We run inspection vehicles at sea and repair them in our own workshop.
We need an underwater pan-tilt unit to aim cameras, lamps and sonars, about 100 a year.

1. It works in sea water to 1000 m. Silt must rinse out with the unit still on its pedestal. We service each unit once a year.
2. It carries a 10 kg payload whose centre of mass lies up to 150 mm from the tilt axis. With that payload fitted, it survives 3 g jolts on deck.
3. Each axis gives 30 N m rated, 45 N m peak, and 18 degrees a second at rated torque. Pan covers ±180° and tilt ±90°. Our pedestals are 130 mm across and stand clear of the deck.
4. With the supply cut, both axes hold 30 N m. At switch-on the unit knows its true output angles without a homing move.
5. Supply is 24 V DC, at most 90 W with both axes at rated load, with RS485 control. Both come through one four-contact wet-mate connector with a 7/16-20 UNF bulkhead thread.
6. Our pedestal takes eight M8 bolts on a 110 mm circle, in four pairs: 30° within a pair, 90° from pair to pair. One 6 mm dowel stands on a 104 mm circle, 39° from the middle of a pair.
7. Our payloads take eight M10 bolts in two rows 236 mm apart. In each row the bolts sit 35 and 57 mm to either side of the centre.
8. It fits within 300 × 350 mm in plan and 250 mm in height with the payload face level, and weighs no more than 11 kg in air.
9. Our technicians must be able to renew seals and exchange a drive with hand tools. Keep the spares list short.
10. This is a premium product. Lost dives cost us more than the unit, but 100 a year will not pay for heavy tooling.

The designer's answer:

**What the depth and the payload ask**

- At 1000 m the sea presses with 10 MPa.
- The payload asks 10 × 9.81 × 0.15 = 14.7 N m at the tilt axis, and about 16 N m with the yoke. The 30 N m rating sizes the drives.
- In a 3 g side jolt the payload puts 10 × 29.4 × 0.266 = 78 N m on the base's floor. The unit's own 8 kg or so, about 130 mm up, brings it to about 110 N m.

**Decisions**

1. **A dry housing at one atmosphere.** Oil filling would remove the pressure load, but it needs a compensator, puts 10 MPa on the electronics and makes every repair an oil job. A dry barrel of Ø126 with a Ø104 bore sees 2 × 10 × 63²/(63² − 52²) = 63 MPa at the bore, well below the 240 MPa yield of aluminium 6061-T6. In stainless steel, that tube alone, 168 mm long, would add 3.5 kg and take the unit to 12 kg or more.

2. **One T-shaped housing, with the pan drive reaching into the barrel.** Stacked wholly below the barrel, the pan drive would give 11 + 101 + 63 + 93 = 268 mm, over the 250 mm limit. Letting the bores cross gives 219 mm. Their meeting edge is the weak place, so the barrel narrows there to Ø84, set 6 mm high to leave 27 mm of wall below, and the column narrows to Ø64.

3. **A yoke with two cheeks.** A single 8 mm cheek would carry the payload's 11.4 N m sideways and lean by 11.4 N m × 66 mm/(69 GPa × 116 × 8³/12), about 0.13°. The second cheek runs on an acetal bush over a closed trunnion, so it adds no rotary seal.

4. **Both motors in the housing.** No internal wire crosses a joint and both output shafts stay solid. A connector in the base would need a sealed wire passage through the pan shaft. The price is that the connector pans, so the vehicle's cable needs a slack loop.

5. **A strain-wave gear and a brake.** A self-locking worm also holds without power, but at about 45% efficiency and 120:1 it needs 37.4/(120 × 0.45) = 0.69 N m from a motor rated at 0.54. Its offset worm also fits a round tube badly. The figures for each axis are:

| | Needed | Available |
|---|---|---|
| Motor at 30 N m | (30 + 7.4)/(120 × 0.65) = 0.48 N m | 0.54 N m rated |
| Motor at 45 N m | 52.4/78 = 0.67 N m | 1.7 N m peak |
| Gear, mean / peak | 37.4 / 52.4 N m | 51 / 70 N m |
| Motor speed | 18/6 × 120 = 360 rpm | about 16 V of 24 |
| Holding | 30 N m | 0.32 × 120 = 38 N m |

   The 7.4 N m is the estimated drag of seals and bearing at full depth.

6. **One crossed roller bearing per output.** The sea pushes the Ø30 shaft inward with π/4 × 30² × 10 = 7.1 kN. With 30 N m of overturning the equivalent load is 0.44 × 7.1 + 2 × 30/46.5 = 4.4 kN, against a static 9.1. The thrust passes through the gear housing to eight M3 screws, 0.9 kN each.

7. **The same drive cartridge on both axes.** Each is built on the cap that closes its tube, so one set of drive spares serves both. The output shaft is 316 with a hard-chromed journal. A filled-PTFE lip seal meets the water and a nitrile X-ring backs it. Each cap has two O-rings and two jacking threads.

8. **Angle read at the output.** A magnetic ring on each output is read from the side. Pan reads alike at +180° and −180°, so a memory keeps the last angle, and at switch-on the board takes the turn nearest to it.

9. **A base that drains.** The column's foot turns in a well. A gutter 4 mm deep gives the pan cap's screw heads 1 mm of room and empties through four Ø6 holes in the rim, below the seal.

10. **Corrosion.** Wet aluminium is hard anodised. Base, housing and yoke each carry a zinc anode, changed at the yearly service.

**Making 100 a year**

- Housing: milled from billet and bored. A casting would need patterns and could leak through its pores at 10 MPa.
- Base, caps, hub caps and drive pieces: turned, then drilled. Their working surfaces are round.
- Cheeks: milled, with inward feet for the plate.
- Payload plate: profiled from 8 mm plate and faced to 7, with four windows to save mass.
- Output shafts: turned and ground. The journal is chromed and polished to size.
- Bush, thrust washer and seal retainers: turned acetal.
- Bought: gear sets, frameless motors, brakes, bearings, seals, encoder rings, connector, relief valve, anodes and fasteners.

**Cables**

The connector's four leads rise through their own Ø8 duct, clear of the pan drive. Three round boards stand on the idle cap. Service loops let that cap be drawn out before its keyed plugs are released.

**Assembly and service**

1. Bond the stators and rotors and close the motors.
2. Build each cartridge on its cap: X-ring, shaft and bearing, shims, gear, motor, brake, encoder, then lip seal and O-rings.
3. Fit the connector, thread its leads, and push in the pan and tilt cartridges.
4. Plug in the boards and close the idle cap. Test under vacuum through the port on the barrel's back, then close it with the relief valve.
5. Fit base, cheeks and hub caps. Set the plate on its dowels and tighten it last.
6. Set the zeros and proof-test at 12.5 MPa.

To exchange the tilt drive, take off the plate and both cheeks, open the idle cap, release the plugs and jack the drive cap out. The pan drive's plugs are reached the same way, and it leaves downward once the base is off. Behind a plain plug, a housing that leaked at depth could still hold 10 MPa and throw its cap off. A relief valve therefore closes the test port and lets out all but 0.05 MPa as the unit rises. That still presses on a barrel cap with 0.05 × π/4 × 104² = 425 N, so the valve is slowly unscrewed before any cap is opened.

**Check against the brief**

1. Depth: to be tested. I estimate 165 MPa at the edge where the bores cross and 126 MPa in the idle cap, against 240. Rinsing: drains provided, flow to be tested. A year between services: to be tested, for seals and anodes.
2. Payload: met, 16 of 30 N m. Jolt: to be tested. The base's floor is estimated at 205 of 240 MPa, the thinnest margin of strength. A 3 g jolt across the tilt axis, or across the pan axis with the plate tilted to 90°, asks about 48 N m, so either brake may slip. To hold through such a jolt, a brake needs at least 48/120 = 0.40 N m, not 0.32.
3. Torque and speed: met by calculation, with seal drag to be measured. Travel: met on the pedestal. Past 74° the plate dips below the base face, by 29 mm at 90°, where it stands 86 − 65 = 21 mm off the pedestal's side. The idle cheek clears the connector's sleeve by 4 mm.
4. Holding: met, 38 N m against 30. Angle at switch-on: met for tilt, which stays within one turn of its ring, but open for pan. At ±180° pan relies on its memory, and a 3 g jolt can slip the brake with the power off. The board therefore chooses the turn nearest to the remembered angle, which is right for any slip under 180°. The jolt's surplus of 48 − 38 = 10 N m turns at least 10 × 0.15² = 0.225 kg m², at 44 rad/s². Half a turn would take √(2π/44) = 0.38 s, in which 3 g would reach 11 m/s, far beyond a jolt on deck. Slips add up while the power is off. Jolts along one line turn the payload only while it points more than 52° away from that line, since 48 × sin 52° = 38 N m, so they turn it by about 180 − 2 × 52 = 76° at most. Jolts from changing sides could add up to more, and past half a turn the board would choose the wrong turn. Pan needs the stronger brake, or a turn counter that runs without the supply, before release.
5. Power: not shown yet, and to be tested, since 81.5 of 90 W rests on an estimated drag. With cool windings and the brakes at full voltage I calculate 2 × 42 = 84 W. Of that, 2 × 15 W is winding heat, and a quarter more resistance when hot would add about 8 W and pass the limit of 90. The boards therefore hold each 7 W brake, once open, at half voltage, which saves 2 × 7 × 3/4 = 10.5 W and leaves 81.5 W. Its maker must still confirm that it stays open; if it needs three quarters of the voltage, the sum is 86 W. A drag of 10 N m in place of 7.4 would add about 8 W, so it must be measured before the motor and brake are settled. Both axes at peak draw about 6 A for short spells. RS485 and the connector are as asked.
6. Pedestal pattern: met, with eight Ø8.5 holes on 110 mm, 30° within a pair and 90° between pairs, and a Ø6 dowel hole on 104 mm, 21 + 18 = 39° from a pair's middle.
7. Payload pattern: met, with eight Ø10.5 holes in rows 2 × 118 = 236 mm apart, 35 and 57 mm to either side.
8. Size: met, 272 × 310 × 219 mm over screw heads, within 300 × 350 × 250. Mass: estimated at 8.5 to 9.3 kg, under 11, to be weighed.
9. Service: met for lip seals, O-rings and whole drives. The X-ring lies behind the output shaft, so renewing it means stripping the cartridge. That hand tools suffice for this isn't shown, and must be tried on the first unit. A burnt stator is replaced with its carrier, because the two are bonded. Spares: met, since the two drives differ only in the cap and its O-rings.
10. Cost: not costed. No piece needs a mould or a casting pattern.

design.py (build123d, millimetres) builds the pieces and their assembly, and ends with product, the parts list, where each made piece names the folder of its shop programs. Its other words: bodies: what moves as one, the first standing still; joins: how the copies of a body hold; joints: a tree, each at 0 in the pose drawn; couples: gears, screws, belts and cables; cables: drawn only; order: each copy with the way it comes from, and how far; show: about six seconds of the product at work; stands: false if it is held, hung or bolted down; mounted: what a wall, door or bench holds; carries: the load of its use; yearly: how many are made in a year; spec: the ratings, loads, sizes and flows of such a product; drives: what moves each axis; tools: tool points with their payload; unit: two parts of one bought reducer or screw; tolerances: datums, sizes and fits that matter, by piece. Part 1 of 3:

FILE: design.py
"""Underwater pan-tilt unit: two identical strain-wave drives in a dry T housing. 30 N m, 18 deg/s, 24 V, 1000 m."""

import math
from dataclasses import dataclass, replace

from build123d import *


# ---------------------------------------------------------------- outside
TILT_HEIGHT = 126  # base face to tilt axis
PLATE_RISE = 93  # tilt axis to payload face

BASE_D, BASE_T, BASE_BLEND = 130, 21, 3
BASE_PCD, BASE_PAIR, BASE_CLOCK = 110, 30, -18  # four pairs of holes for M8
BASE_DOWEL_PCD, BASE_DOWEL_ANGLE = 104, 21

COLUMN_D, BARREL_D, BARREL_HALF, BLEND_R = 88, 126, 84, 4
BLOCK_W, BLOCK_FACE, PORT_DROP = 26, 60, 78  # the connector's block under the barrel
CAP_BOSS_D, CAP_BOSS_L, CAP_FLANGE_T, CAP_PCD = 105, 19, 8, 116
RUNNING_GAP = 1  # between a cap and the cheek or base that turns against it

CHEEK_T, CHEEK_R, CHEEK_TOP_W = 8, 58, 160
FOOT_T, FOOT_L, FOOT_BLEND = 6, 40, 3
HUB_D, HUB_L, HUB_BLEND = 40, 8, 1.5
HUB_CAP_D, HUB_CAP_T, HUB_PCD, HUB_CLOCK = 37, 7, 28, -15

PLATE_W, PLATE_L, PLATE_T, PLATE_CORNER = 240, 310, 7, 10
HOLLOW_W, HOLLOW_DEPTH, HOLLOW_BLEND = 150, 9, 100  # the hollow in each end of the plate
WINDOW_W, WINDOW_L, WINDOW_R, WINDOW_PITCH_X, WINDOW_PITCH_Y = 59, 65, 6, 82, 92
PAYLOAD_X, PAYLOAD_Y = (35, 57), 118
FOOT_ROWS, FOOT_PITCH, FOOT_SCREWS = (80, 100), 26, 5

HEX_AF, HEX_L = 19, 7.5
SLEEVE_NECK_D, SLEEVE_WAIST_D, SLEEVE_D, SLEEVE_BORE, SLEEVE_L, SLEEVE_FLUTES = 22, 25.5, 27, 22, 52, 14

# ---------------------------------------------------------------- inside
LEAD_IN = 0.5  # chamfer on bores, spigots and rims
SPIGOT_PLAY, BOND_GAP, BEARING_GRIP = 0.04, 0.06, 0.01  # on diameter
COAT_GROWTH = 0.04  # what hard anodising adds to a diameter: seal seats, spigots and pilots are wet, so they are coated too
CAP_PLAY = SPIGOT_PLAY + 2 * COAT_GROWTH
COLUMN_BORE, BARREL_BORE = 72, 104  # H8 seats for the caps' O-rings
SEAL_RAMP = 20  # lead-in angle where a seal passes
BARREL_RAMP_L = 2
WAIST_D, WAIST_RISE, WAIST_HALF, NECK_D, NECK_DROP = 84, 6, 54, 64, 51  # both bores narrow where they cross, to bear 10 MPa
BASE_FLOOR, BASE_WELL_D = 10, COLUMN_D + 1  # the column's foot turns in a well of the base, whose floor bears a 3 g jolt of 110 N m
GUTTER_D, GUTTER_DEPTH, DRAIN_D, DRAIN_ANGLES = 71, 4, 6, (39, 72, 162, 195)  # the well drains and is rinsed through the rim, below the seal
SPOT_D, SPOT_DEPTH = 17, 0.3  # seat for an ISO 7089 M8 washer or an anode
ANODE_D, ANODE_T, ANODE_GRIP = 16, 10, 6  # zinc buttons, one each on base, housing and yoke
BASE_ANODE_ANGLE, CHEEK_ANODE_Y, BARREL_SPOT_DEPTH, BACK_X = 117, 45, 1, 32  # test port and anode share the barrel's back
PAN_SEAT, PAN_PCD = 5, 80  # flange of the pan cap
PAN_CORD, PAN_GROOVE_D, PAN_GROOVE_W, PAN_GROOVES = 1.5, 69.6, 2, (6.5, 9.7)
CAP_SPIGOT_L, CAP_HOLLOW_D, IDLE_WALL = 14, 92, 17
CAP_CORD, CAP_GROOVE_D, CAP_GROOVE_W, CAP_GROOVES = 2.5, 100, 3.3, (30, 35.5)
TRUNNION_D, TRUNNION_L, BUSH_D, BUSH_L, WASHER_D, WASHER_T = 18, 15.5, 21, 15, 32, 0.9
BUSH_GRIP, TRUNNION_PLAY = 0.1, 0.35  # pressing, anodising of seat and trunnion, and swelling take 0.23 of the play
HUB_PILOT_L = CHEEK_T + HUB_L - BUSH_L
PORT_THREAD, PORT_PITCH, PORT_THREAD_L = 11.11, 1.27, 12.7  # 7/16-20 UNF bulkhead port
INSERT_D, INSERT_L, CORE_D, CONTACT_D, CONTACT_L, CONTACT_PCD, CONTACT_CLOCK = 15.5, 20, 8.6, 1.8, 10, 5.7, 18  # micro circular connector, four contacts
PORT_DEPTH, DUCT_D, DUCT_L, DUCT_LEAN, DUCT_X, DUCT_DROP = 20, 8, 36, 35, 41, 75  # the leads' own way from the port into the barrel
PLUG_THREAD, PLUG_PITCH, PLUG_L, PLUG_HEAD_D, PLUG_HEAD_T = 8, 1, 12, 15, 4  # M8 x 1 test port, closed by the relief valve
FACE_CORD, FACE_GROOVE_W, FACE_GROOVE_DEPTH, PORT_RING, PLUG_RING = 1.5, 2, 1.15, 13, 9.5  # face seals
DOWEL_D, DOWEL_L, DOWEL_SEAT, LONG_DOWEL_L = 3, 8, 5.5, 10  # ISO 2338
GEAR_DOWEL_D = 2.5  # it only clocks the gear housing, and leaves 1.5 of wall to the bearing's seat
DOWEL_SLIP, DOWEL_POSITION = 0.03, 0.02  # a dowel is pressed into one piece and slips into the other; the zone that their holes keep to
PLATE_SLIP, PLATE_POSITION = 0.05, 0.04  # the same in the plate, whose dowels stand far apart
DIAMOND_D, DIAMOND_LAND, DIAMOND_FLANK = 2.98, 0.8, 60  # head of the flexspline's pins

# The drive cartridge; its stations are measured inward from the outer face of its cap.
JOURNAL_D, PILOT_DEPTH, OUTPUT_PCD, OUTPUT_DOWEL_PCD, OUTPUT_DOWEL_D = 30, 1.5, 20, 21, 4
KEEPER_D, KEEPER_T, KEEPER_PROUD, KEEPER_PCD, KEEPER_GRIP = 48, 1.5, 0.7, 41, 0.1  # seal retainer
GLAND_D, GLAND_L = 35, 3.6  # lip seal 30 x 35
X_RING_BORE, X_CORD, X_GROOVE_D, X_GROOVE_W, X_GROOVE_AT = 29.87, 1.78, 33, 2.2, 6.5  # X-ring 025
# The sea's 7.1 kN on the shaft and 30 N m of overturning load the output bearing with 4.4 kN of its static 9.1.
ROLLER_BORE, ROLLER_D, ROLLER_W, ROLLER_PITCH_D, ROLLER_AT = 35, 60, 10, 46.5, 12.5  # crossed roller bearing 3510
ROLLER_SHOULDER_D, ROLLER_SHOULDER_T = 41, 2
ROLLER_PROUD = 2  # its outer ring pilots the gear housing
SHIM_BORE, SHIM_T = 48, 0.3  # chosen at assembly, so that the outer ring has no end play
INNER_SHIM_D, INNER_SHIM_BORE, INNER_SHIM_T = 45, 36, 0.2  # chosen at assembly, so that the retainer nips the inner ring by about 0.01 as its floor seats on the shaft
RETAINER_T, RETAINER_SUNK, RETAINER_RELIEF, CUP_PLAY = 2.5, 2, 0.8, 1.5
CODE_D, CODE_BORE, CODE_W, CODE_AT, CODE_ROOM_D = 50.7, 48, 6, 26, 52.5  # the output's code ring; its 1.28 mm poles have no far field
HEAD_L, HEAD_W, HEAD_PITCH, HEAD_CHIP_T, HEAD_GAP = 31, 8, 25, 0.9, 0.4  # the board that reads it
HEAD_SEAT_W, HEAD_WINDOW_L, HEAD_BAY_W, HEAD_BAY_L = 9, 20, 11, 12  # its seat in the gear housing, the window that keeps its tracks and vias off the metal, and the bay for its plug
CLAMP_D, CLAMP_T, CLAMP_FOOT_D, CLAMP_FOOT_T, CLAMP_EDGE_R = 29, 3, 27, 1, 0.5  # the clamp's foot stays inside the flexspline's boss
FLEX_BOSS_D, FLEX_BOSS_T, FLEX_BORE, FLEX_PCD, FLEX_DOWEL_PCD = 27.2, 3, 10, 19, 21.5  # strain-wave set, size 17
FLEX_D, FLEX_WALL, FLEX_L = 44, 0.5, 26.5
SPLINE_D, SPLINE_T, SPLINE_PCD, SPLINE_CLOCK, SPLINE_PROUD = 60, 6.5, 54, 15, 3
WAVE_T, WAVE_HUB_D, WAVE_HUB_L = 6, 18, 6.5
KEY_W, KEY_L, KEY_SUNK, KEYWAY_DEPTH = 2, 8, 1.2, 1  # DIN 6885 A
END_WASHER_D, END_WASHER_T, CLAMP_GAP = 12, 1, 0.2  # the rotor shaft ends short of both hubs, so that they are clamped
END_RELIEF = 3  # the end screw's thread starts this deep in the shaft, so that 4.2 mm of it stretch
GEAR_RATIO = 120
DRIVE_D, CUP_ROOM_D, GEAR_FOOT_T = 71, 47, 4
DRIVE_PCD = (DRIVE_D + SPLINE_D) / 2  # the screws of gear housing and motor stand in the middle of the rim
GEAR_ANGLES, MOTOR_ANGLES = (36, 72, 108, 144), (54, 126)  # of their screws, to both sides of the read head
CHANNEL_D, CHANNEL_R = 13, 37.5  # way for the read head's cable
SHIELD_T, SHIELD_ROOM, SHIELD_SPIGOT_L, SHIELD_BOSS_D, BEARING_LIP, LIP_D = 6.5, 5, 1.2, 26, 1, 16.5
BALL_BORE, BALL_D, BALL_W, BALL_RACE_D, PRELOAD_T = 10, 19, 5, 12.9, 0.5  # bearing 6800
BALL_PITCH_D, BALL_SIZE = (BALL_BORE + BALL_D) / 2, 2.4
BALL_SEAT_D = BALL_D + 0.01  # the outer rings slide; the wave washer's 90 N outweigh the gear's 62 N of thrust
STATOR_D, STATOR_BORE, STACK_L, WINDING_D, WINDING_BORE, WINDING_L = 50, 36.8, 14, 47.5, 38, 4  # frameless motor 50 x 14
ROTOR_D, ROTOR_BORE, ROTOR_L = 36, 30, 15
CARRIER_D, CARRIER_FLANGE_T, CARRIER_WALL, WINDING_GAP = 56, 4, 4, 0.5
STUB_D, STUB_FLAT, SHOULDER_D, COLLAR_D, COLLAR_T = 8, 3.5, 12, 32, 1  # rotor shaft
BRAKE_D, BRAKE_L, BRAKE_BORE, BRAKE_PCD, BRAKE_GRIP, BRAKE_HUB_AT, BRAKE_HUB_TOP = 39, 14, 13, 33, 11.5, 0.5, 8
MAGNET_D, MAGNET_T = 6, 2.5  # the motor encoder's magnet
HOLDER_D, HOLDER_AF, HOLDER_HEX_L, STEM_D, STEM_L, STEM_RELIEF = 11, 8, 4, 4, 6, 1.5
POST_L, POST_PCD, POST_AF = 18, 45, 4  # spacers of the encoder board
MOTOR_LEAD_D, LEAD_PCD, LEAD_ANGLE, BRAKE_LEAD_R = 3, 43.6, 40, 15  # where motor and brake leads leave

PCB_T, BOARD_D, BOARD_FLAT, ENCODER_W, ENCODER_L = 1.6, 88, 23, 15, 54
SPACER_L, SPACER_AF, SPACER_X, SPACER_Y = 10, 5.5, 35, 15
DRYER_L, DRYER_T, DRYER_ARC = 22, 4, 60  # in the barrel's roof, open to a finger once the idle cap is drawn

SHAFT_AT = -RUNNING_GAP - PILOT_DEPTH
SHIM_AT = ROLLER_AT + ROLLER_W
RETAINER_AT = SHIM_AT - RETAINER_SUNK
GEAR_AT = SHIM_AT - ROLLER_PROUD
FLEX_AT = RETAINER_AT + RETAINER_T
CLAMP_AT = FLEX_AT + FLEX_BOSS_T
HEAD_AT, HEAD_X = CODE_AT + CODE_W / 2, CODE_D / 2 + HEAD_GAP + HEAD_CHIP_T
SPLINE_AT = FLEX_AT + FLEX_L - SPLINE_T
SHIELD_AT = SPLINE_AT + SPLINE_T - SPLINE_PROUD
WAVE_AT = FLEX_AT + FLEX_L - WAVE_T - WAVE_HUB_L
CARRIER_AT = SHIELD_AT + SHIELD_T
FRONT_BALL_AT = SHIELD_AT + SHIELD_ROOM + BEARING_LIP
STATOR_AT = CARRIER_AT + SHIELD_SPIGOT_L + 0.3
STATOR_L = STACK_L + 2 * WINDING_L
ROTOR_AT = STATOR_AT + (STATOR_L - ROTOR_L) / 2
BRAKE_AT = STATOR_AT + STATOR_L + WINDING_GAP + CARRIER_WALL
REAR_BALL_AT = BRAKE_AT - PRELOAD_T - BALL_W
ENCODER_AT = BRAKE_AT + POST_L
MAGNET_AT = ENCODER_AT - 2 - MAGNET_T
HOLDER_AT = BRAKE_AT + BRAKE_HUB_TOP

CAP_FACE_X = BARREL_HALF + CAP_FLANGE_T + CAP_BOSS_L
CAP_SEAT, CAP_L = CAP_BOSS_L + CAP_FLANGE_T, CAP_BOSS_L + CAP_FLANGE_T + CAP_SPIGOT_L
COLUMN_L = TILT_HEIGHT - BASE_FLOOR - RUNNING_GAP - PAN_SEAT
BLOCK_DROP = PORT_DROP + BLOCK_W / 2
CHEEK_X, CHEEK_TOP = CAP_FACE_X + RUNNING_GAP, PLATE_RISE - PLATE_T
GEAR_L, CARRIER_L = SHIELD_AT - GEAR_AT, BRAKE_AT - CARRIER_AT

# Keyed board connectors: width, depth, height of the header, mated height
CONNECTORS = {"Line": (15.8, 8.5, 9.4, 16.5), "Link": (15.9, 3.5, 9.5, 16.5), "Motor": (8.4, 3.5, 9.5, 16.5), "Brake": (7.4, 5.8, 7, 9.8), "Encoder": (13.5, 3.5, 4.5, 6), "Head": (8, 2.9, 4.3, 6.3)}
SERVO_SOCKETS = {"Motor": (-20, 30, 180), "Brake": (-9.5, 30, 0), "Link": (3.5, 30, 180), "Encoder": (20, 30, 0)}
INPUT_SOCKETS = [("Line", (-30, 0, 90)), ("Link", (31, 0, 90)), ("Link", (-17, 0, 90))]
ENCODER_SOCKET, RELAY_SOCKET = (3.5, 11.5, 90), (3, -11.5, 90)  # on the encoder board: to the servo board, and from the read head
HEAD_SOCKET = (0, 0, 180)

# ---------------------------------------------------------------- holes and turned sections
UP, DOWN = (0, 0, 1), (0, 0, -1)
ON_FACE, UNDER_FACE = (Align.CENTER, Align.CENTER, Align.MIN), (Align.CENTER, Align.CENTER, Align.MAX)
COARSE = {2: 0.4, 2.5: 0.45, 3: 0.5, 4: 0.7, 5: 0.8, 6: 1}
CLEARANCE = {2: 2.4, 2.5: 2.9, 3: 3.4, 4: 4.5, 5: 5.5, 6: 6.6}
CAP_HEAD = {2: (3.8, 1.5), 2.5: (4.5, 2), 3: (5.5, 2.5), 4: (7, 3), 5: (8.5, 4), 6: (10, 5)}  # ISO 4762: head and key
SUNK_HEAD, SUNK_BY = 2.24, 0.1  # ISO 10642: head over thread, and how far it lies under the face
DRILL_POINT = 140


@dataclass(frozen=True)
class Holes:
    """Like holes: their mouths, the way these look, the drill, and what follows it."""

    name: str
    mouths: list
    way: tuple
    d: float
    depth: float
    blind: bool = False
    finish_d: float = 0  # of the tap or reamer
    finish_depth: float = 0
    pitch: float = 0  # 0 for a reamed hole
    counterbore: tuple = ()
    countersink: float = 0


def circle(pcd, count, z=0, first=0):
    angles = [math.radians(first + 360 * k / count) for k in range(count)]
    return [(pcd / 2 * math.cos(a), pcd / 2 * math.sin(a), z) for a in angles]


def mirrored(pcd, angles, z=0):
    return [p for side in (1, -1) for angle in angles for p in circle(pcd, 1, z, side * angle)]


def tapped(name, mouths, way, size, depth, blind=True):
    pitch = COARSE[size]
    return Holes(name, mouths, way, round(size - pitch, 2), depth + 2 * pitch * blind, blind, size, depth, pitch)


def reamed(name, mouths, way, depth, blind=True, d=DOWEL_D, play=0):
    return Holes(name, mouths, way, d - 0.2, depth + 0.6 * blind, blind, d + play, depth)


def passing(name, mouths, way, size, depth, counterbore=(), sunk=False):
    return Holes(name, mouths, way, CLEARANCE[size], depth, counterbore=counterbore, countersink=sunk * (SUNK_HEAD * size + 2 * SUNK_BY))


def anode_seat(mouth, way, spot_depth):
    """A spot face that is left bare, and the thread of the anode's screw."""
    return replace(tapped("anode", [mouth], way, 4, spot_depth + 7.5), counterbore=(SPOT_D, spot_depth))


def drill(holes):
    """Cuts a set of holes into the part that is being built."""
    r = holes.d / 2
    with Locations(*[Plane(mouth, z_dir=holes.way) for mouth in holes.mouths]):
        Cylinder(r, holes.depth, align=UNDER_FACE, mode=Mode.SUBTRACT)
        if holes.finish_d:
            Cylinder(holes.finish_d / 2, holes.finish_depth, align=UNDER_FACE, mode=Mode.SUBTRACT)
        if holes.counterbore:
            Cylinder(holes.counterbore[0] / 2, holes.counterbore[1], align=UNDER_FACE, mode=Mode.SUBTRACT)
        if holes.countersink:
            Cone(0, holes.countersink / 2, holes.countersink / 2, align=UNDER_FACE, mode=Mode.SUBTRACT)
        if holes.blind:
            with Locations((0, 0, -holes.depth)):
                Cone(0, r, r / math.tan(math.radians(DRILL_POINT / 2)), align=UNDER_FACE, mode=Mode.SUBTRACT)


@dataclass(frozen=True)
class Turned:
    """Half section of a round piece. Outside and inside run upward as (diameter, z) or (diameter, z, corner radius); a groove is (from diameter, to diameter, z, width)."""

    outside: list
    inside: list = ()
    grooves: list = ()


def half_section(piece):
    inside = piece.inside or [(0, piece.outside[0][1]), (0, piece.outside[-1][1])]
    corners = list(dict.fromkeys([*piece.outside, *reversed(inside)]))
    with BuildSketch(Plane.XZ) as sketch:
        Polygon(*[(c[0] / 2, c[1]) for c in corners], align=None)
        for d, z, radius in (c for c in corners if len(c) == 3):
            fillet(sketch.vertices().sort_by_distance((d / 2, z, 0))[0], radius)
        for mouth, root, z, width in piece.grooves:
            with Locations((min(mouth, root) / 2, z)):
                Rectangle(abs(mouth - root) / 2, width, align=Align.MIN, mode=Mode.SUBTRACT)
    return sketch.sketch


def land(d, z0, z1, below=0, above=0):
    """An outside diameter from z0 to z1, with a chamfer at either end."""
    return [*[(d - 2 * below, z0)] * bool(below), (d, z0 + below), (d, z1 - above), *[(d - 2 * above, z1)] * bool(above)]


def bore(d, z0, z1, below=0, above=0):
    """An inside diameter from z0 to z1, with a chamfer at either end."""
    return [(2 * d - x, z) for x, z in land(d, z0, z1, below, above)]


def ramp(length):
    """What a seal's lead-in of this length adds to a diameter."""
    return round(2 * length * math.tan(math.radians(SEAL_RAMP)), 1)


def plain_ring(d, hole, height):
    with BuildPart() as ring:
        Cylinder(d / 2, height, align=ON_FACE)
        Hole(hole / 2)
    return ring.part


# ---------------------------------------------------------------- base
BASE_COLLAR_D, BASE_COLLAR_TOP, BASE_SEAT = BASE_WELL_D + 2, BASE_T + BASE_BLEND + 0.2, BASE_FLOOR - PILOT_DEPTH
PILOT_D, GUTTER_AT = JOURNAL_D + COAT_GROWTH, BASE_FLOOR - GUTTER_DEPTH
OUTPUT_DOWEL_SPOTS = circle(OUTPUT_DOWEL_PCD, 4)[:3]  # in three of the four gaps between the screws: base and cheek fit one way only
OUTPUT_DOWEL_DEPTH = LONG_DOWEL_L - DOWEL_SEAT + 0.2
BASE = Turned(
    [*land(BASE_D, 0, BASE_T, 1, 1), (BASE_COLLAR_D, BASE_T, BASE_BLEND), (BASE_COLLAR_D, BASE_COLLAR_TOP)],
    [(0, 0), (0, BASE_SEAT), *bore(PILOT_D, BASE_SEAT, BASE_FLOOR, above=0.3), *bore(BASE_WELL_D, BASE_FLOOR, BASE_COLLAR_TOP, above=0.3)],
)
BASE_BOLTS = Holes("mounting bolts", [p for side in (-1, 1) for p in circle(BASE_PCD, 4, 0, BASE_CLOCK + side * BASE_PAIR / 2)], DOWN, 8.5, BASE_T)
BASE_LOCATOR = reamed("mounting dowel", circle(BASE_DOWEL_PCD, 1, 0, BASE_DOWEL_ANGLE), DOWN, BASE_T, blind=False, d=6)
BASE_SPOTS = Holes("washer seats", [(x, y, BASE_T + BASE_BLEND) for x, y, _ in BASE_BOLTS.mouths], UP, SPOT_D, BASE_BLEND + SPOT_DEPTH)
BASE_SCREWS = passing("output screws", circle(OUTPUT_PCD, 4, 0, 45), DOWN, 6, BASE_SEAT, sunk=True)
BASE_DOWELS = reamed("output dowels", [(x, y, BASE_SEAT) for x, y, _ in OUTPUT_DOWEL_SPOTS], UP, OUTPUT_DOWEL_DEPTH, d=OUTPUT_DOWEL_D, play=DOWEL_SLIP)
BASE_DRAINS = [Holes("drain", circle(BASE_D, 1, GUTTER_AT + DRAIN_D / 2 - 0.5, angle), circle(2, 1, 0, angle)[0], DRAIN_D, (BASE_D - PAN_PCD) / 2, blind=True) for angle in DRAIN_ANGLES]
BASE_ANODE = anode_seat(circle(BASE_PCD, 1, BASE_T + BASE_BLEND, BASE_ANODE_ANGLE)[0], UP, BASE_SPOTS.depth)


def make_base_flange():
    with BuildPart() as base:
        revolve(half_section(BASE), Axis.Z)
        revolve(half_section(Turned(land(BASE_WELL_D, GUTTER_AT, BASE_FLOOR), bore(GUTTER_D, GUTTER_AT, BASE_FLOOR))), Axis.Z, mode=Mode.SUBTRACT)
        for holes in (BASE_BOLTS, BASE_SPOTS, BASE_LOCATOR, BASE_SCREWS, BASE_DOWELS, BASE_ANODE, *BASE_DRAINS):
            drill(holes)
    return base.part


# ---------------------------------------------------------------- housing: origin where the axes meet
CAP_DOWEL_ANGLE, SEAT_ROOT_R = 22.5, 2
BARREL_THREADS = {s: tapped("cap screws", [(s * BARREL_HALF, s * v, u) for u, v, _ in circle(CAP_PCD, 8)], (s, 0, 0), 6, 14) for s in (-1, 1)}
BARREL_DOWELS = {s: reamed("cap dowel", [(s * BARREL_HALF, s * v, u) for u, v, _ in circle(CAP_PCD, 1, 0, CAP_DOWEL_ANGLE)], (s, 0, 0), DOWEL_SEAT) for s in (-1, 1)}
COLUMN_THREADS = tapped("pan cap screws", circle(PAN_PCD, 8, -COLUMN_L), DOWN, 4, 8.5)
COLUMN_DOWEL = reamed("pan cap dowel", circle(PAN_PCD, 1, -COLUMN_L, CAP_DOWEL_ANGLE), DOWN, DOWEL_SEAT)
PORT = Holes("connector port 7/16-20 UNF", [(BLOCK_FACE, 0, -PORT_DROP)], (1, 0, 0), 9.9, PORT_DEPTH, True, PORT_THREAD, 15, PORT_PITCH)
DUCT_END, DUCT_WAY = Vector(DUCT_X, 0, -DUCT_DROP), Vector(UP).rotate(Axis.Y, DUCT_LEAN)
DUCT = Holes("lead duct", [tuple(DUCT_END + DUCT_WAY * DUCT_L)], tuple(DUCT_WAY), DUCT_D, DUCT_L, blind=True)
PLUG_SEAT = PLUG_HEAD_T + 0.2
TEST_PORT = Holes("test port M8 x 1", [(BACK_X, BARREL_D / 2, 0)], (0, 1, 0), PLUG_THREAD - PLUG_PITCH, (BARREL_D - WAIST_D) / 2 + 2, True, PLUG_THREAD, PLUG_SEAT + PLUG_L + 2, PLUG_PITCH, (PLUG_HEAD_D + 1, PLUG_SEAT))
BARREL_ANODE = anode_seat((-BACK_X, BARREL_D / 2, 0), (0, 1, 0), BARREL_SPOT_DEPTH)
BARREL_SEAT = [(BARREL_BORE, WAIST_HALF, SEAT_ROOT_R), (BARREL_BORE, BARREL_HALF - BARREL_RAMP_L), (BARREL_BORE + ramp(BARREL_RAMP_L), BARREL_HALF)]
BARREL_SEATS = {s: [(d, s * x, *radius) for d, x, *radius in [(0, WAIST_HALF), *BARREL_SEAT]][::s] for s in (-1, 1)}
COLUMN_MOUTH = 1  # a 60 degree lead-in, this much wider than the bore
COLUMN_INSIDE = [(COLUMN_BORE + COLUMN_MOUTH, -COLUMN_L), (COLUMN_BORE, COLUMN_MOUTH / 2 / math.tan(math.radians(30)) - COLUMN_L), (COLUMN_BORE, -NECK_DROP), *bore(NECK_D, -NECK_DROP, 0)]


def in_a_corner(edge):
    """Whether an edge of the housing lies where column, block and barrel run into each other."""
    p = edge @ 0.5
    on_a_tube = abs(math.hypot(p.Y, p.Z) - BARREL_D / 2) < 0.01 or abs(math.hypot(p.X, p.Y) - COLUMN_D / 2) < 0.01
    return on_a_tube and abs(p.X) < BARREL_HALF - 1 and p.Z > -BLOCK_DROP - 1


def make_housing():
    along_barrel = Plane((0, 0, 0), x_dir=UP, z_dir=(1, 0, 0))
    with BuildPart() as housing:
        with BuildSketch(along_barrel):
            Circle(BARREL_D / 2)
        extrude(amount=BARREL_HALF, both=True)
        Cylinder(COLUMN_D / 2, COLUMN_L, align=UNDER_FACE)
        Box(BLOCK_FACE, BLOCK_W, BLOCK_DROP, align=(Align.MIN, Align.CENTER, Align.MAX))
        fillet(housing.edges().filter_by(in_a_corner), BLEND_R)
        with BuildSketch(along_barrel), Locations((WAIST_RISE, 0)):
            Circle(WAIST_D / 2)
        extrude(amount=BARREL_HALF, both=True, mode=Mode.SUBTRACT)
        revolve(half_section(Turned(COLUMN_INSIDE)), Axis.Z, mode=Mode.SUBTRACT)
        for side in (-1, 1):
            revolve(along_barrel * half_section(Turned(BARREL_SEATS[side])), Axis.X, mode=Mode.SUBTRACT)
            drill(BARREL_THREADS[side])
            drill(BARREL_DOWELS[side])
        for holes in (COLUMN_THREADS, COLUMN_DOWEL, PORT, DUCT, TEST_PORT, BARREL_ANODE):
            drill(holes)
    return housing.part


# ---------------------------------------------------------------- caps: z runs inward from the outer face
SHAFT_WAY_D = JOURNAL_D + 0.16 + COAT_GROWTH  # a gap that the seals can bridge at 10 MPa
RING_RELIEF_D, RING_RELIEF = 51.5, ROLLER_SHOULDER_T + 0.5
GLAND_AND_SEAT = [
    *bore(KEEPER_D, 0, KEEPER_T, below=0.3),
    *bore(GLAND_D, KEEPER_T, KEEPER_T + GLAND_L, below=0.3),
    *bore(SHAFT_WAY_D, KEEPER_T + GLAND_L, ROLLER_AT - RING_RELIEF, above=0.3),
    *bore(RING_RELIEF_D, ROLLER_AT - RING_RELIEF, ROLLER_AT),
    *bore(ROLLER_D, ROLLER_AT, GEAR_AT, above=LEAD_IN),
]
X_GROOVE = (SHAFT_WAY_D, X_GROOVE_D, X_GROOVE_AT, X_GROOVE_W)
GEAR_THREADS = tapped("gear housing screws", mirrored(DRIVE_PCD, GEAR_ANGLES, GEAR_AT), UP, 3, 7)
GEAR_DOWELS = reamed("gear housing dowels", [p for angle in (90, 180) for p in circle(DRIVE_PCD, 1, GEAR_AT, angle)], UP, DOWEL_SEAT, d=GEAR_DOWEL_D)

PAN_CAP = Turned(
    [*land(COLUMN_D, 0, PAN_SEAT, 0.3, 0.3), *land(COLUMN_BORE - CAP_PLAY, PAN_SEAT, GEAR_AT, above=LEAD_IN)],
    GLAND_AND_SEAT,
    [X_GROOVE, *[(COLUMN_BORE, PAN_GROOVE_D, z, PAN_GROOVE_W) for z in PAN_GROOVES]],
)
PAN_CAP_SCREWS = passing("cap screws", circle(PAN_PCD, 8), DOWN, 4, PAN_SEAT)
PAN_CAP_DOWEL = reamed("cap dowel", circle(PAN_PCD, 1, 0, CAP_DOWEL_ANGLE), DOWN, PAN_SEAT, blind=False)
PAN_CAP_JACKS = tapped("jacking threads", circle(PAN_PCD, 2, 0, -CAP_DOWEL_ANGLE), DOWN, 4, PAN_SEAT, blind=False)

CAP_OUTSIDE = [*land(CAP_BOSS_D, 0, CAP_BOSS_L, below=1), *land(BARREL_D, CAP_BOSS_L, CAP_SEAT, 0.3, 0.2), *land(BARREL_BORE - CAP_PLAY, CAP_SEAT, CAP_L, above=LEAD_IN)]
CAP_SEALS = [(BARREL_BORE, CAP_GROOVE_D, z, CAP_GROOVE_W) for z in CAP_GROOVES]
CAP_SCREWS = passing("cap screws", circle(CAP_PCD, 8, CAP_SEAT), UP, 6, CAP_FLANGE_T)
CAP_DOWEL = reamed("cap dowel", circle(CAP_PCD, 1, CAP_SEAT, CAP_DOWEL_ANGLE), UP, 3)
CAP_JACKS = tapped("jacking threads", circle(CAP_PCD, 2, CAP_SEAT, -CAP_DOWEL_ANGLE), UP, 5, CAP_FLANGE_T, blind=False)  # two screws draw the cap off its O-rings
CAP_HOLLOW_R = 2
CAP_MOUTH = [(CAP_HOLLOW_D, CAP_L - LEAD_IN), (CAP_HOLLOW_D + 2 * LEAD_IN, CAP_L)]
DRIVE_CAP = Turned(CAP_OUTSIDE, [*GLAND_AND_SEAT, (CAP_HOLLOW_D, GEAR_AT, CAP_HOLLOW_R), *CAP_MOUTH], [X_GROOVE, *CAP_SEALS])
IDLE_CAP = Turned(
    [*land(TRUNNION_D - TRUNNION_PLAY, -TRUNNION_L, 0, below=1), *CAP_OUTSIDE],
    [(0, -TRUNNION_L), (0, IDLE_WALL), (CAP_HOLLOW_D, IDLE_WALL, CAP_HOLLOW_R), *CAP_MOUTH],
    CAP_SEALS,
)
SPACER_SPOTS = [(sx * SPACER_X, sy * SPACER_Y) for sx in (-1, 1) for sy in (-1, 1)]
SPACER_THREADS = tapped("board spacers", [(x, y, IDLE_WALL) for x, y in SPACER_SPOTS], UP, 3, 7)


def make_pan_cap():
    with BuildPart() as cap:
        revolve(half_section(PAN_CAP), Axis.Z)
        drill(PAN_CAP_SCREWS)
        drill(PAN_CAP_DOWEL)
        drill(PAN_CAP_JACKS)
        drill(GEAR_THREADS)
        drill(GEAR_DOWELS)
    return cap.part


def make_drive_cap():
    with BuildPart() as cap:
        revolve(half_section(DRIVE_CAP), Axis.Z)
        drill(CAP_SCREWS)
        drill(CAP_DOWEL)
        drill(CAP_JACKS)
        drill(GEAR_THREADS)
        drill(GEAR_DOWELS)
    return cap.part


def make_idle_cap():
    with BuildPart() as cap:
        revolve(half_section(IDLE_CAP), Axis.Z)
        drill(CAP_SCREWS)
        drill(CAP_DOWEL)
        drill(CAP_JACKS)
        drill(SPACER_THREADS)
    return cap.part


# ---------------------------------------------------------------- made pieces of the drive cartridge
SEAL_RETAINER = Turned(land(KEEPER_D + KEEPER_GRIP, 0, KEEPER_PROUD + KEEPER_T, 0.3, 0.3), bore(JOURNAL_D + 0.3, 0, KEEPER_PROUD + KEEPER_T, 0.3, 0.3))  # also keeps grit from the lip
KEEPER_HOLES = Holes("for the pulling hooks", circle(KEEPER_PCD, 2), DOWN, 2.5, KEEPER_PROUD + KEEPER_T)


def make_seal_retainer():
    with BuildPart() as retainer:
        revolve(half_section(SEAL_RETAINER), Axis.Z)
        drill(KEEPER_HOLES)
    return retainer.part


JOURNAL, JOURNAL_RAMP_L = JOURNAL_D - 0.03, 0.7
ROLLER_SEAT, SHAFT_L, NOSE_TOP = ROLLER_AT - SHAFT_AT, RETAINER_AT - SHAFT_AT, CLAMP_AT + CLAMP_T - 1 - SHAFT_AT
JOURNAL_L = ROLLER_SEAT - ROLLER_SHOULDER_T
OUTPUT_SHAFT = Turned([
    (JOURNAL - 1, 0), (JOURNAL, JOURNAL_RAMP_L), (JOURNAL, JOURNAL_L),
    *land(ROLLER_SHOULDER_D, JOURNAL_L, ROLLER_SEAT, 0.3, 0.3),
    *land(ROLLER_BORE + BEARING_GRIP, ROLLER_SEAT, SHAFT_L, above=LEAD_IN),
    *land(FLEX_BORE - 0.02, SHAFT_L, NOSE_TOP, above=LEAD_IN),
])
OUTPUT_THREADS = replace(tapped("output screws", circle(OUTPUT_PCD, 4, 0, 45), DOWN, 6, 9.2), depth=10.8)
OUTPUT_DOWELS = reamed("output dowels", OUTPUT_DOWEL_SPOTS, DOWN, DOWEL_SEAT, d=OUTPUT_DOWEL_D)
FLEX_THREADS = replace(tapped("flexspline screws", circle(FLEX_PCD, 6, SHAFT_L, 30), UP, 5, 6.8), depth=8.1)  # 3 mm of steel part them from the wet holes
FLEX_DOWELS = reamed("flexspline dowels", circle(FLEX_DOWEL_PCD, 2, SHAFT_L), UP, LONG_DOWEL_L - RETAINER_T - FLEX_BOSS_T)


def make_output_shaft():
    with BuildPart() as shaft:
        revolve(half_section(OUTPUT_SHAFT), Axis.Z)
        drill(OUTPUT_THREADS)
        drill(OUTPUT_DOWELS)
        drill(FLEX_THREADS)
        drill(FLEX_DOWELS)
    return shaft.part


# A dish: its floor lies under the flexspline's boss, its rim clamps the inner ring through a shim, its sleeve carries the code ring round the cup.
RIM_FACE = RETAINER_SUNK + INNER_SHIM_T
RIM_UNDER, RIM_TOP, CODE_SEAT = RETAINER_SUNK + RETAINER_RELIEF, RETAINER_SUNK + ROLLER_SHOULDER_T, CODE_AT - RETAINER_AT
BEARING_RETAINER = Turned(
    [
        *land(ROLLER_BORE - 0.1, 0, RIM_FACE, below=0.3),
        *land(ROLLER_SHOULDER_D, RIM_FACE, RIM_UNDER),
        *land(CODE_BORE + 2, RIM_UNDER, CODE_SEAT, below=0.3),
        *land(CODE_BORE - SPIGOT_PLAY, CODE_SEAT, CODE_SEAT + CODE_W, above=0.3),
    ],
    [*bore(FLEX_BORE, 0, RETAINER_T, LEAD_IN, 0.3), *bore(FLEX_BOSS_D + CUP_PLAY, RETAINER_T, RIM_TOP, above=0.3), *bore(FLEX_D + CUP_PLAY, RIM_TOP, CODE_SEAT + CODE_W, above=0.3)],
)
RETAINER_SCREWS = passing("flexspline screws", circle(FLEX_PCD, 6, RETAINER_T, 30), UP, 5, RETAINER_T)
RETAINER_DOWELS = reamed("flexspline dowels", circle(FLEX_DOWEL_PCD, 2, RETAINER_T), UP, RETAINER_T, blind=False)


def make_bearing_retainer():
    with BuildPart() as retainer:
        revolve(half_section(BEARING_RETAINER), Axis.Z)
        drill(RETAINER_SCREWS)
        drill(RETAINER_DOWELS)
    return retainer.part


FLEXSPLINE_CLAMP = Turned([(CLAMP_FOOT_D, 0, CLAMP_EDGE_R), (CLAMP_FOOT_D, CLAMP_FOOT_T), *land(CLAMP_D, CLAMP_FOOT_T, CLAMP_T, above=0.3)], bore(FLEX_BORE + 0.1, 0, CLAMP_T, 0.3, 0.3))
CLAMP_SCREWS = passing("flexspline screws", circle(FLEX_PCD, 6, CLAMP_T, 30), UP, 5, CLAMP_T)


def make_flexspline_clamp():
    with BuildPart() as clamp:
        revolve(half_section(FLEXSPLINE_CLAMP), Axis.Z)
        drill(CLAMP_SCREWS)
    return clamp.part


def cut_lead_channel():
    with Locations((CHANNEL_R, 0)):
        Hole(CHANNEL_D / 2)


SPLINE_SEAT, HEAD_SEAT = SPLINE_AT - GEAR_AT, HEAD_AT - GEAR_AT
GEAR_HOUSING = Turned(
    land(DRIVE_D, 0, GEAR_L, 0.3, 0.3),
    [
        *bore(ROLLER_D, 0, ROLLER_PROUD + SHIM_T, below=0.3),
        *bore(CODE_ROOM_D, ROLLER_PROUD + SHIM_T, HEAD_SEAT + HEAD_SEAT_W / 2),
        *bore(CUP_ROOM_D, HEAD_SEAT + HEAD_SEAT_W / 2, SPLINE_SEAT),
        *bore(SPLINE_D, SPLINE_SEAT, GEAR_L, above=0.3),
    ],
)
GEAR_SCREWS = passing("cap screws", mirrored(DRIVE_PCD, GEAR_ANGLES, GEAR_L), UP, 3, GEAR_L, (6.5, GEAR_L - GEAR_FOOT_T))
HEAD_THREADS = tapped("read head screws", [(HEAD_X, side * HEAD_PITCH / 2, HEAD_SEAT) for side in (-1, 1)], (1, 0, 0), 2, 4.5, blind=False)
GEAR_LOCATOR = reamed("dowels", [(x, y, 0) for x, y, _ in GEAR_DOWELS.mouths], DOWN, 3, d=GEAR_DOWEL_D, play=DOWEL_SLIP)
SPLINE_THREADS = tapped("circular spline screws", circle(SPLINE_PCD, 12, SPLINE_SEAT, SPLINE_CLOCK), UP, 3, 6.5)
MOTOR_THREADS = tapped("motor screws", mirrored(DRIVE_PCD, MOTOR_ANGLES, GEAR_L), UP, 3, 10.5)


def make_gear_housing():
    with BuildPart() as housing:
        revolve(half_section(GEAR_HOUSING), Axis.Z)
        drill(GEAR_SCREWS)
        drill(GEAR_LOCATOR)
        drill(SPLINE_THREADS)
        drill(MOTOR_THREADS)
        cut_lead_channel()
        with Locations((HEAD_X, 0, HEAD_SEAT)):
            Box(DRIVE_D, DRIVE_D, HEAD_SEAT_W, align=(Align.MIN, Align.CENTER, Align.CENTER), mode=Mode.SUBTRACT)
        with BuildSketch(Plane.YZ), Locations((0, HEAD_SEAT)):
            SlotOverall(HEAD_WINDOW_L, HEAD_W)
        extrude(amount=DRIVE_D, mode=Mode.SUBTRACT)
        with BuildSketch(Plane.YZ.offset(HEAD_X + PCB_T)), Locations((0, HEAD_SEAT + HEAD_BAY_L / 2)):
            RectangleRounded(HEAD_BAY_W, HEAD_BAY_L, HEAD_W / 2)
        extrude(amount=DRIVE_D, mode=Mode.SUBTRACT)
        drill(HEAD_THREADS)
    return housing.part


STATOR_SEAT_D = STATOR_D + BOND_GAP
SHIELD_SEAT = FRONT_BALL_AT - SHIELD_AT
MOTOR_SHIELD = Turned(
    [
        *land(DRIVE_D, 0, SHIELD_T, 0.3, 0.3),
        *land(STATOR_SEAT_D - SPIGOT_PLAY, SHIELD_T, SHIELD_T + SHIELD_SPIGOT_L, above=0.3),
        *land(SHIELD_BOSS_D, SHIELD_T + SHIELD_SPIGOT_L, SHIELD_SEAT + BALL_W, above=LEAD_IN),
    ],
    [*bore(SPLINE_D, 0, SHIELD_ROOM, below=0.3), *bore(LIP_D, SHIELD_ROOM, SHIELD_SEAT), *bore(BALL_SEAT_D, SHIELD_SEAT, SHIELD_SEAT + BALL_W, above=0.3)],
)
SHIELD_SCREWS = passing("motor screws", mirrored(DRIVE_PCD, MOTOR_ANGLES), DOWN, 3, SHIELD_T)


def make_motor_shield():
    with BuildPart() as shield:
        revolve(half_section(MOTOR_SHIELD), Axis.Z)
        drill(SHIELD_SCREWS)
        cut_lead_channel()
    return shield.part


STACK_STOP, CARRIER_ROOM = STATOR_AT + WINDING_L + STACK_L - CARRIER_AT, CARRIER_L - CARRIER_WALL
DRIVE_CARRIER = Turned(
    [*land(DRIVE_D, 0, CARRIER_FLANGE_T, 0.3, 0.3), *land(CARRIER_D, CARRIER_FLANGE_T, CARRIER_L, above=LEAD_IN)],
    [
        *bore(STATOR_SEAT_D, 0, STACK_STOP, below=0.4),
        *bore(WINDING_D + 2 * WINDING_GAP, STACK_STOP, CARRIER_ROOM),
        *bore(BALL_SEAT_D, CARRIER_ROOM, CARRIER_L, below=0.3),
    ],
)
CARRIER_SCREWS = passing("motor screws", mirrored(DRIVE_PCD, MOTOR_ANGLES), DOWN, 3, CARRIER_FLANGE_T)
BRAKE_THREADS = tapped("brake screws", circle(BRAKE_PCD, 3, CARRIER_L, 60), UP, 2.5, CARRIER_WALL, blind=False)
POST_THREADS = tapped("encoder spacers", circle(POST_PCD, 2, CARRIER_L, 90), UP, 2.5, CARRIER_WALL, blind=False)
LEAD_HOLE = Holes("motor lead", circle(LEAD_PCD, 1, CARRIER_L, LEAD_ANGLE), UP, 4, CARRIER_WALL)


def make_drive_carrier():
    with BuildPart() as carrier:
        revolve(half_section(DRIVE_CARRIER), Axis.Z)
        drill(CARRIER_SCREWS)
        drill(BRAKE_THREADS)
        drill(POST_THREADS)
        drill(LEAD_HOLE)
        cut_lead_channel()
    return carrier.part


WAVE_SEAT_L, BRAKE_SEAT = WAVE_HUB_L + WAVE_T, BRAKE_AT + BRAKE_HUB_AT - WAVE_AT
FRONT_SHOULDER, REAR_SHOULDER, ROTOR_SEAT, TAIL = FRONT_BALL_AT + BALL_W - WAVE_AT, REAR_BALL_AT - WAVE_AT, ROTOR_AT - WAVE_AT, HOLDER_AT - CLAMP_GAP - WAVE_AT
ROTOR_SHAFT = Turned(
    [
        *land(STUB_D - 0.02, CLAMP_GAP, WAVE_SEAT_L, below=0.3),
        *land(BALL_BORE + BEARING_GRIP, WAVE_SEAT_L, FRONT_SHOULDER, below=0.3),
        *land(SHOULDER_D, FRONT_SHOULDER, ROTOR_SEAT),
        *land(ROTOR_BORE - BOND_GAP, ROTOR_SEAT, ROTOR_SEAT + ROTOR_L, below=LEAD_IN),
        *land(COLLAR_D, ROTOR_SEAT + ROTOR_L, ROTOR_SEAT + ROTOR_L + COLLAR_T),
        *land(SHOULDER_D, ROTOR_SEAT + ROTOR_L + COLLAR_T, REAR_SHOULDER),
        *land(BALL_BORE + BEARING_GRIP, REAR_SHOULDER, BRAKE_SEAT, above=0.3),
        *land(STUB_D - 0.02, BRAKE_SEAT, TAIL, above=0.3),
    ],
)
KEY_SEAT = Plane((STUB_D / 2 - KEY_SUNK, 0, WAVE_SEAT_L / 2), x_dir=UP, z_dir=(1, 0, 0))
BRAKE_FLAT_AT = BRAKE_SEAT + 1
END_THREAD = replace(tapped("wave generator's screw", [(0, 0, CLAMP_GAP)], DOWN, 3, 10), counterbore=(CLEARANCE[3], END_RELIEF))
STEM_THREAD = tapped("magnet holder", [(0, 0, TAIL)], UP, STEM_D, STEM_L + 1)


def make_rotor_shaft():
    with BuildPart() as shaft:
        revolve(half_section(ROTOR_SHAFT), Axis.Z)
        with BuildSketch(KEY_SEAT):
            SlotOverall(KEY_L, KEY_W)
        extrude(amount=KEY_W, mode=Mode.SUBTRACT)
        with Locations((STUB_FLAT, 0, BRAKE_FLAT_AT)):
            Box(STUB_D, STUB_D, BRAKE_HUB_TOP, align=(Align.MIN, Align.CENTER, Align.MIN), mode=Mode.SUBTRACT)
        drill(END_THREAD)
        drill(STEM_THREAD)
    return shaft.part


# It screws into the rotor shaft and clamps the brake's hub.
HOLDER_T = MAGNET_AT + MAGNET_T - HOLDER_AT
MAGNET_HOLDER = Turned(
    [*land(STEM_D, -STEM_L, 0, below=LEAD_IN), *land(HOLDER_D, 0, HOLDER_T, below=0.3)],
    [(0, -STEM_L), (0, HOLDER_T - MAGNET_T), *bore(MAGNET_D + 0.05, HOLDER_T - MAGNET_T, HOLDER_T)],
    [(STEM_D, 3, -STEM_RELIEF, STEM_RELIEF)],
)


def make_magnet_holder():
    with BuildPart() as holder:
        revolve(half_section(MAGNET_HOLDER), Axis.Z)
        with BuildSketch(Plane.XY.offset(HOLDER_T)):
            Circle(HOLDER_D)
            RegularPolygon(HOLDER_AF / 2, 6, major_radius=False, mode=Mode.SUBTRACT)
        extrude(amount=-HOLDER_HEX_L, mode=Mode.SUBTRACT)
    return holder.part


# ---------------------------------------------------------------- yoke: a cheek's z runs outward from its inner face, its y toward the plate
HUB_FACE = CHEEK_T + HUB_L
FOOT_SPOTS = [(k - (FOOT_SCREWS - 1) / 2) * FOOT_PITCH for k in range(FOOT_SCREWS)]
FOOT_HOLES = passing("plate screws", [(x, CHEEK_TOP, row - CHEEK_X) for row in FOOT_ROWS for x in FOOT_SPOTS], (0, 1, 0), 5, FOOT_T)
FOOT_DOWEL_X, FOOT_DOWEL_Y = sum(FOOT_ROWS) / 2, FOOT_SPOTS[-1] + FOOT_PITCH / 2
FOOT_DOWELS = reamed("plate dowels", [(s * FOOT_DOWEL_Y, CHEEK_TOP, FOOT_DOWEL_X - CHEEK_X) for s in (-1, 1)], (0, 1, 0), FOOT_T, blind=False, d=OUTPUT_DOWEL_D)  # they line the bush up with the drive
CHEEK_LEAN = math.acos(CHEEK_R / math.hypot(CHEEK_TOP_W / 2, CHEEK_TOP)) - math.atan2(CHEEK_TOP, CHEEK_TOP_W / 2)
CHEEK_SCREWS = passing("output screws", circle(OUTPUT_PCD, 4, HUB_FACE, 45), UP, 6, HUB_FACE - PILOT_DEPTH)
CHEEK_DOWELS = reamed("output dowels", [(y, x, PILOT_DEPTH) for x, y, _ in OUTPUT_DOWEL_SPOTS], DOWN, OUTPUT_DOWEL_DEPTH, d=OUTPUT_DOWEL_D, play=DOWEL_SLIP)
CHEEK_ANODE = tapped("anode", [(0, CHEEK_ANODE_Y, CHEEK_T)], UP, 4, CHEEK_T, blind=False)
HUB_THREADS = tapped("hub cap screws", circle(HUB_PCD, 4, HUB_FACE, HUB_CLOCK), UP, 2.5, 7)
DRIVE_PILOT_D = 8  # centres the drive hub cap


def cheek_outline():
    x, y = CHEEK_R * math.cos(CHEEK_LEAN), -CHEEK_R * math.sin(CHEEK_LEAN)
    with BuildSketch() as outline:
        with BuildLine():
            Polyline((x, y), (CHEEK_TOP_W / 2, CHEEK_TOP), (-CHEEK_TOP_W / 2, CHEEK_TOP), (-x, y))
            ThreePointArc((-x, y), (0, -CHEEK_R), (x, y))
        make_face()
    return outline.sketch

def cheek_blank():
    with BuildPart() as cheek:
        extrude(Plane.XY.offset(-FOOT_L) * cheek_outline(), FOOT_L + CHEEK_T, dir=UP)
        with Locations((0, CHEEK_TOP - FOOT_T, 0)):
            Box(CHEEK_TOP_W, CHEEK_TOP + CHEEK_R, FOOT_L, align=(Align.CENTER, Align.MAX, Align.MAX), mode=Mode.SUBTRACT)
        fillet(cheek.edges().filter_by(Axis.X).sort_by_distance((0, CHEEK_TOP - FOOT_T, 0))[0], FOOT_BLEND)
        Cylinder(HUB_D / 2, HUB_FACE, align=ON_FACE)
        root = cheek.edges().filter_by(GeomType.CIRCLE).filter_by(lambda e: abs(e.radius - HUB_D / 2) < 0.01).sort_by(Axis.Z)[0]
        fillet(root, HUB_BLEND)
        chamfer(cheek.edges().sort_by(Axis.Z)[-1], 1)
        drill(FOOT_HOLES)
        drill(FOOT_DOWELS)
    return cheek.part


def make_drive_cheek():
    with BuildPart() as cheek:
        add(cheek_blank())
        revolve(half_section(Turned(bore(PILOT_D, 0, PILOT_DEPTH, below=0.3))), Axis.Z, mode=Mode.SUBTRACT)
        Hole(DRIVE_PILOT_D / 2)
        drill(CHEEK_SCREWS)
        drill(CHEEK_DOWELS)
        drill(CHEEK_ANODE)
    return cheek.part


def make_idle_cheek():
    with BuildPart() as cheek:
        add(cheek_blank())
        revolve(half_section(Turned(bore(BUSH_D, 0, HUB_FACE, below=LEAD_IN))), Axis.Z, mode=Mode.SUBTRACT)
        drill(HUB_THREADS)
    return cheek.part


HUB_GRIP, DRIVE_HUB_GRIP = 2, 3  # what a hub cap leaves under its screws' heads
HUB_COUNTERBORE = 5.3  # for an M2.5 head
DRIVE_HUB_COUNTERBORE = 11  # for an M6 head
IDLE_HUB_CAP = Turned([*land(BUSH_D - 0.1, -HUB_PILOT_L, 0, below=0.3), *land(HUB_CAP_D, 0, HUB_CAP_T, LEAD_IN, 0.8)])
DRIVE_HUB_CAP = Turned([*land(DRIVE_PILOT_D - 0.1, -2, 0, below=LEAD_IN), *land(HUB_CAP_D, 0, HUB_CAP_T, LEAD_IN, 0.8)])
IDLE_HUB_SCREWS = passing("screws", circle(HUB_PCD, 4, HUB_CAP_T, HUB_CLOCK), UP, 2.5, HUB_CAP_T, (HUB_COUNTERBORE, HUB_CAP_T - HUB_GRIP))
DRIVE_HUB_SCREWS = passing("output screws", circle(OUTPUT_PCD, 4, HUB_CAP_T, 45), UP, 6, HUB_CAP_T, (DRIVE_HUB_COUNTERBORE, HUB_CAP_T - DRIVE_HUB_GRIP))


def make_idle_hub_cap():
    with BuildPart() as cap:
        revolve(half_section(IDLE_HUB_CAP), Axis.Z)
        drill(IDLE_HUB_SCREWS)
    return cap.part


def make_drive_hub_cap():
    with BuildPart() as cap:
        revolve(half_section(DRIVE_HUB_CAP), Axis.Z)
        drill(DRIVE_HUB_SCREWS)
    return cap.part


IDLE_BUSH = Turned(land(BUSH_D + BUSH_GRIP, 0, BUSH_L, LEAD_IN, LEAD_IN), bore(TRUNNION_D, 0, BUSH_L, 0.3, 0.3))
THRUST_WASHER = Turned(land(WASHER_D, 0, WASHER_T), bore(TRUNNION_D + 0.8, 0, WASHER_T))


def make_idle_bush():
    with BuildPart() as bush:
        revolve(half_section(IDLE_BUSH), Axis.Z)
    return bush.part


def make_thrust_washer():
    with BuildPart() as washer:
        revolve(half_section(THRUST_WASHER), Axis.Z)
    return washer.part


HOLLOW_R = (HOLLOW_W**2 / 4 + HOLLOW_DEPTH**2) / (2 * HOLLOW_DEPTH)
PAYLOAD_HOLES = Holes("payload bolts M10", [(sx * x, sy * PAYLOAD_Y, PLATE_T) for sy in (-1, 1) for sx in (-1, 1) for x in PAYLOAD_X], UP, 10.5, PLATE_T)
PLATE_SCREWS = passing("cheek screws", [(s * row, y, PLATE_T) for s in (-1, 1) for row in FOOT_ROWS for y in FOOT_SPOTS], UP, 5, PLATE_T, sunk=True)
PLATE_DOWELS = reamed("cheek dowels", [(sx * FOOT_DOWEL_X, sy * FOOT_DOWEL_Y, 0) for sx in (-1, 1) for sy in (-1, 1)], DOWN, 3, d=OUTPUT_DOWEL_D, play=PLATE_SLIP)


def plate_outline():
    with BuildSketch() as outline:
        RectangleRounded(PLATE_W, PLATE_L, PLATE_CORNER)
        with GridLocations(0, PLATE_L + 2 * (HOLLOW_R - HOLLOW_DEPTH), 1, 2):
            Circle(HOLLOW_R, mode=Mode.SUBTRACT)
        fillet(outline.vertices().filter_by(lambda v: abs(abs(v.X) - HOLLOW_W / 2) < 0.01), HOLLOW_BLEND)
    return outline.sketch


def make_payload_plate():
    with BuildPart() as plate:
        extrude(plate_outline(), PLATE_T)
        with BuildSketch():
            with GridLocations(WINDOW_PITCH_X, WINDOW_PITCH_Y, 2, 2):
                RectangleRounded(WINDOW_W, WINDOW_L, WINDOW_R)
        extrude(amount=PLATE_T, mode=Mode.SUBTRACT)
        drill(PAYLOAD_HOLES)
        drill(PLATE_SCREWS)
        drill(PLATE_DOWELS)
    return plate.part


# ---------------------------------------------------------------- bare boards
BOARD_HOLE, ENCODER_HOLE, HEAD_HOLE, ENCODER_CORNER, LINE_PITCH, LINE_HOLE = 3.2, 2.7, 2.2, 3, 3.96, 1.7


def round_board(flats):
    """A round board whose flats uncover the sockets of the boards behind it."""
    with BuildPart() as board:
        with BuildSketch():
            Circle(BOARD_D / 2)
            with Locations(*[(0, side * (BOARD_FLAT + BOARD_D / 2)) for side in flats]):
                Rectangle(BOARD_D, BOARD_D, mode=Mode.SUBTRACT)
            with Locations(*SPACER_SPOTS):
                Circle(BOARD_HOLE / 2, mode=Mode.SUBTRACT)
        extrude(amount=PCB_T)
    return board.part


def make_servo_board():
    return round_board([-1])


def make_input_board():
    x, y, _ = INPUT_SOCKETS[0][1]
    with BuildPart() as board:
        add(round_board([-1, 1]))
        with Locations((x, y)), GridLocations(0, LINE_PITCH, 1, 4):
            Hole(LINE_HOLE / 2)
    return board.part


def make_encoder_board():
    with BuildPart() as board:
        with BuildSketch():
            RectangleRounded(ENCODER_W, ENCODER_L, ENCODER_CORNER)
            with GridLocations(0, POST_PCD, 1, 2):
                Circle(ENCODER_HOLE / 2, mode=Mode.SUBTRACT)
        extrude(amount=PCB_T)
    return board.part


def make_read_head():
    with BuildPart() as board:
        with BuildSketch():
            RectangleRounded(HEAD_L, HEAD_W, ENCODER_CORNER)
            with GridLocations(HEAD_PITCH, 0, 2, 1):
                Circle(HEAD_HOLE / 2, mode=Mode.SUBTRACT)
        extrude(amount=PCB_T)
    return board.part


# ---------------------------------------------------------------- bought units of the drive
def make_roller_inner_ring():
    with BuildPart() as ring:
        revolve(half_section(Turned(land(ROLLER_PITCH_D - 0.05, 0, ROLLER_W), bore(ROLLER_BORE, 0, ROLLER_W, LEAD_IN, LEAD_IN))), Axis.Z)
    return ring.part


def make_roller_outer_ring():
    with BuildPart() as ring:
        revolve(half_section(Turned(land(ROLLER_D, 0, ROLLER_W, LEAD_IN, LEAD_IN), bore(ROLLER_PITCH_D, 0, ROLLER_W))), Axis.Z)
    return ring.part


def make_ball_inner_ring():
    with BuildPart() as ring:
        revolve(half_section(Turned(land(BALL_RACE_D, 0, BALL_W), bore(BALL_BORE, 0, BALL_W, 0.3, 0.3))), Axis.Z)
        with Locations((0, 0, BALL_W / 2)):
            Torus(BALL_PITCH_D / 2, (BALL_SIZE + 0.05) / 2, mode=Mode.SUBTRACT)
    return ring.part


def make_ball_outer_ring():
    with BuildPart() as ring:
        revolve(half_section(Turned(land(BALL_D, 0, BALL_W, 0.3, 0.3), bore(BALL_RACE_D + 0.05, 0, BALL_W))), Axis.Z)
        with Locations((0, 0, BALL_W / 2)):
            Torus(BALL_PITCH_D / 2, BALL_SIZE / 2)
    return ring.part


def make_flexspline():
    diaphragm, room = FLEX_BOSS_T - FLEX_WALL, FLEX_D - 2 * FLEX_WALL
    cup = Turned([*land(FLEX_BOSS_D, 0, diaphragm), *land(FLEX_D, diaphragm, FLEX_L)], [*bore(FLEX_BORE, 0, FLEX_BOSS_T), *bore(room, FLEX_BOSS_T, FLEX_L)])
    with BuildPart() as flexspline:
        revolve(half_section(cup), Axis.Z)
        drill(passing("screws", circle(FLEX_PCD, 6, 0, 30), DOWN, 5, FLEX_BOSS_T))
        drill(reamed("dowels", circle(FLEX_DOWEL_PCD, 2), DOWN, FLEX_BOSS_T, blind=False))
    return flexspline.part


def make_circular_spline():
    with BuildPart() as spline:
        revolve(half_section(Turned(land(SPLINE_D - 0.02, 0, SPLINE_T, 0.4, 0.4), bore(FLEX_D + 0.1, 0, SPLINE_T, 0.3, 0.3))), Axis.Z)
        drill(passing("screws", circle(SPLINE_PCD, 12, 0, SPLINE_CLOCK), DOWN, 3, SPLINE_T))
    return spline.part
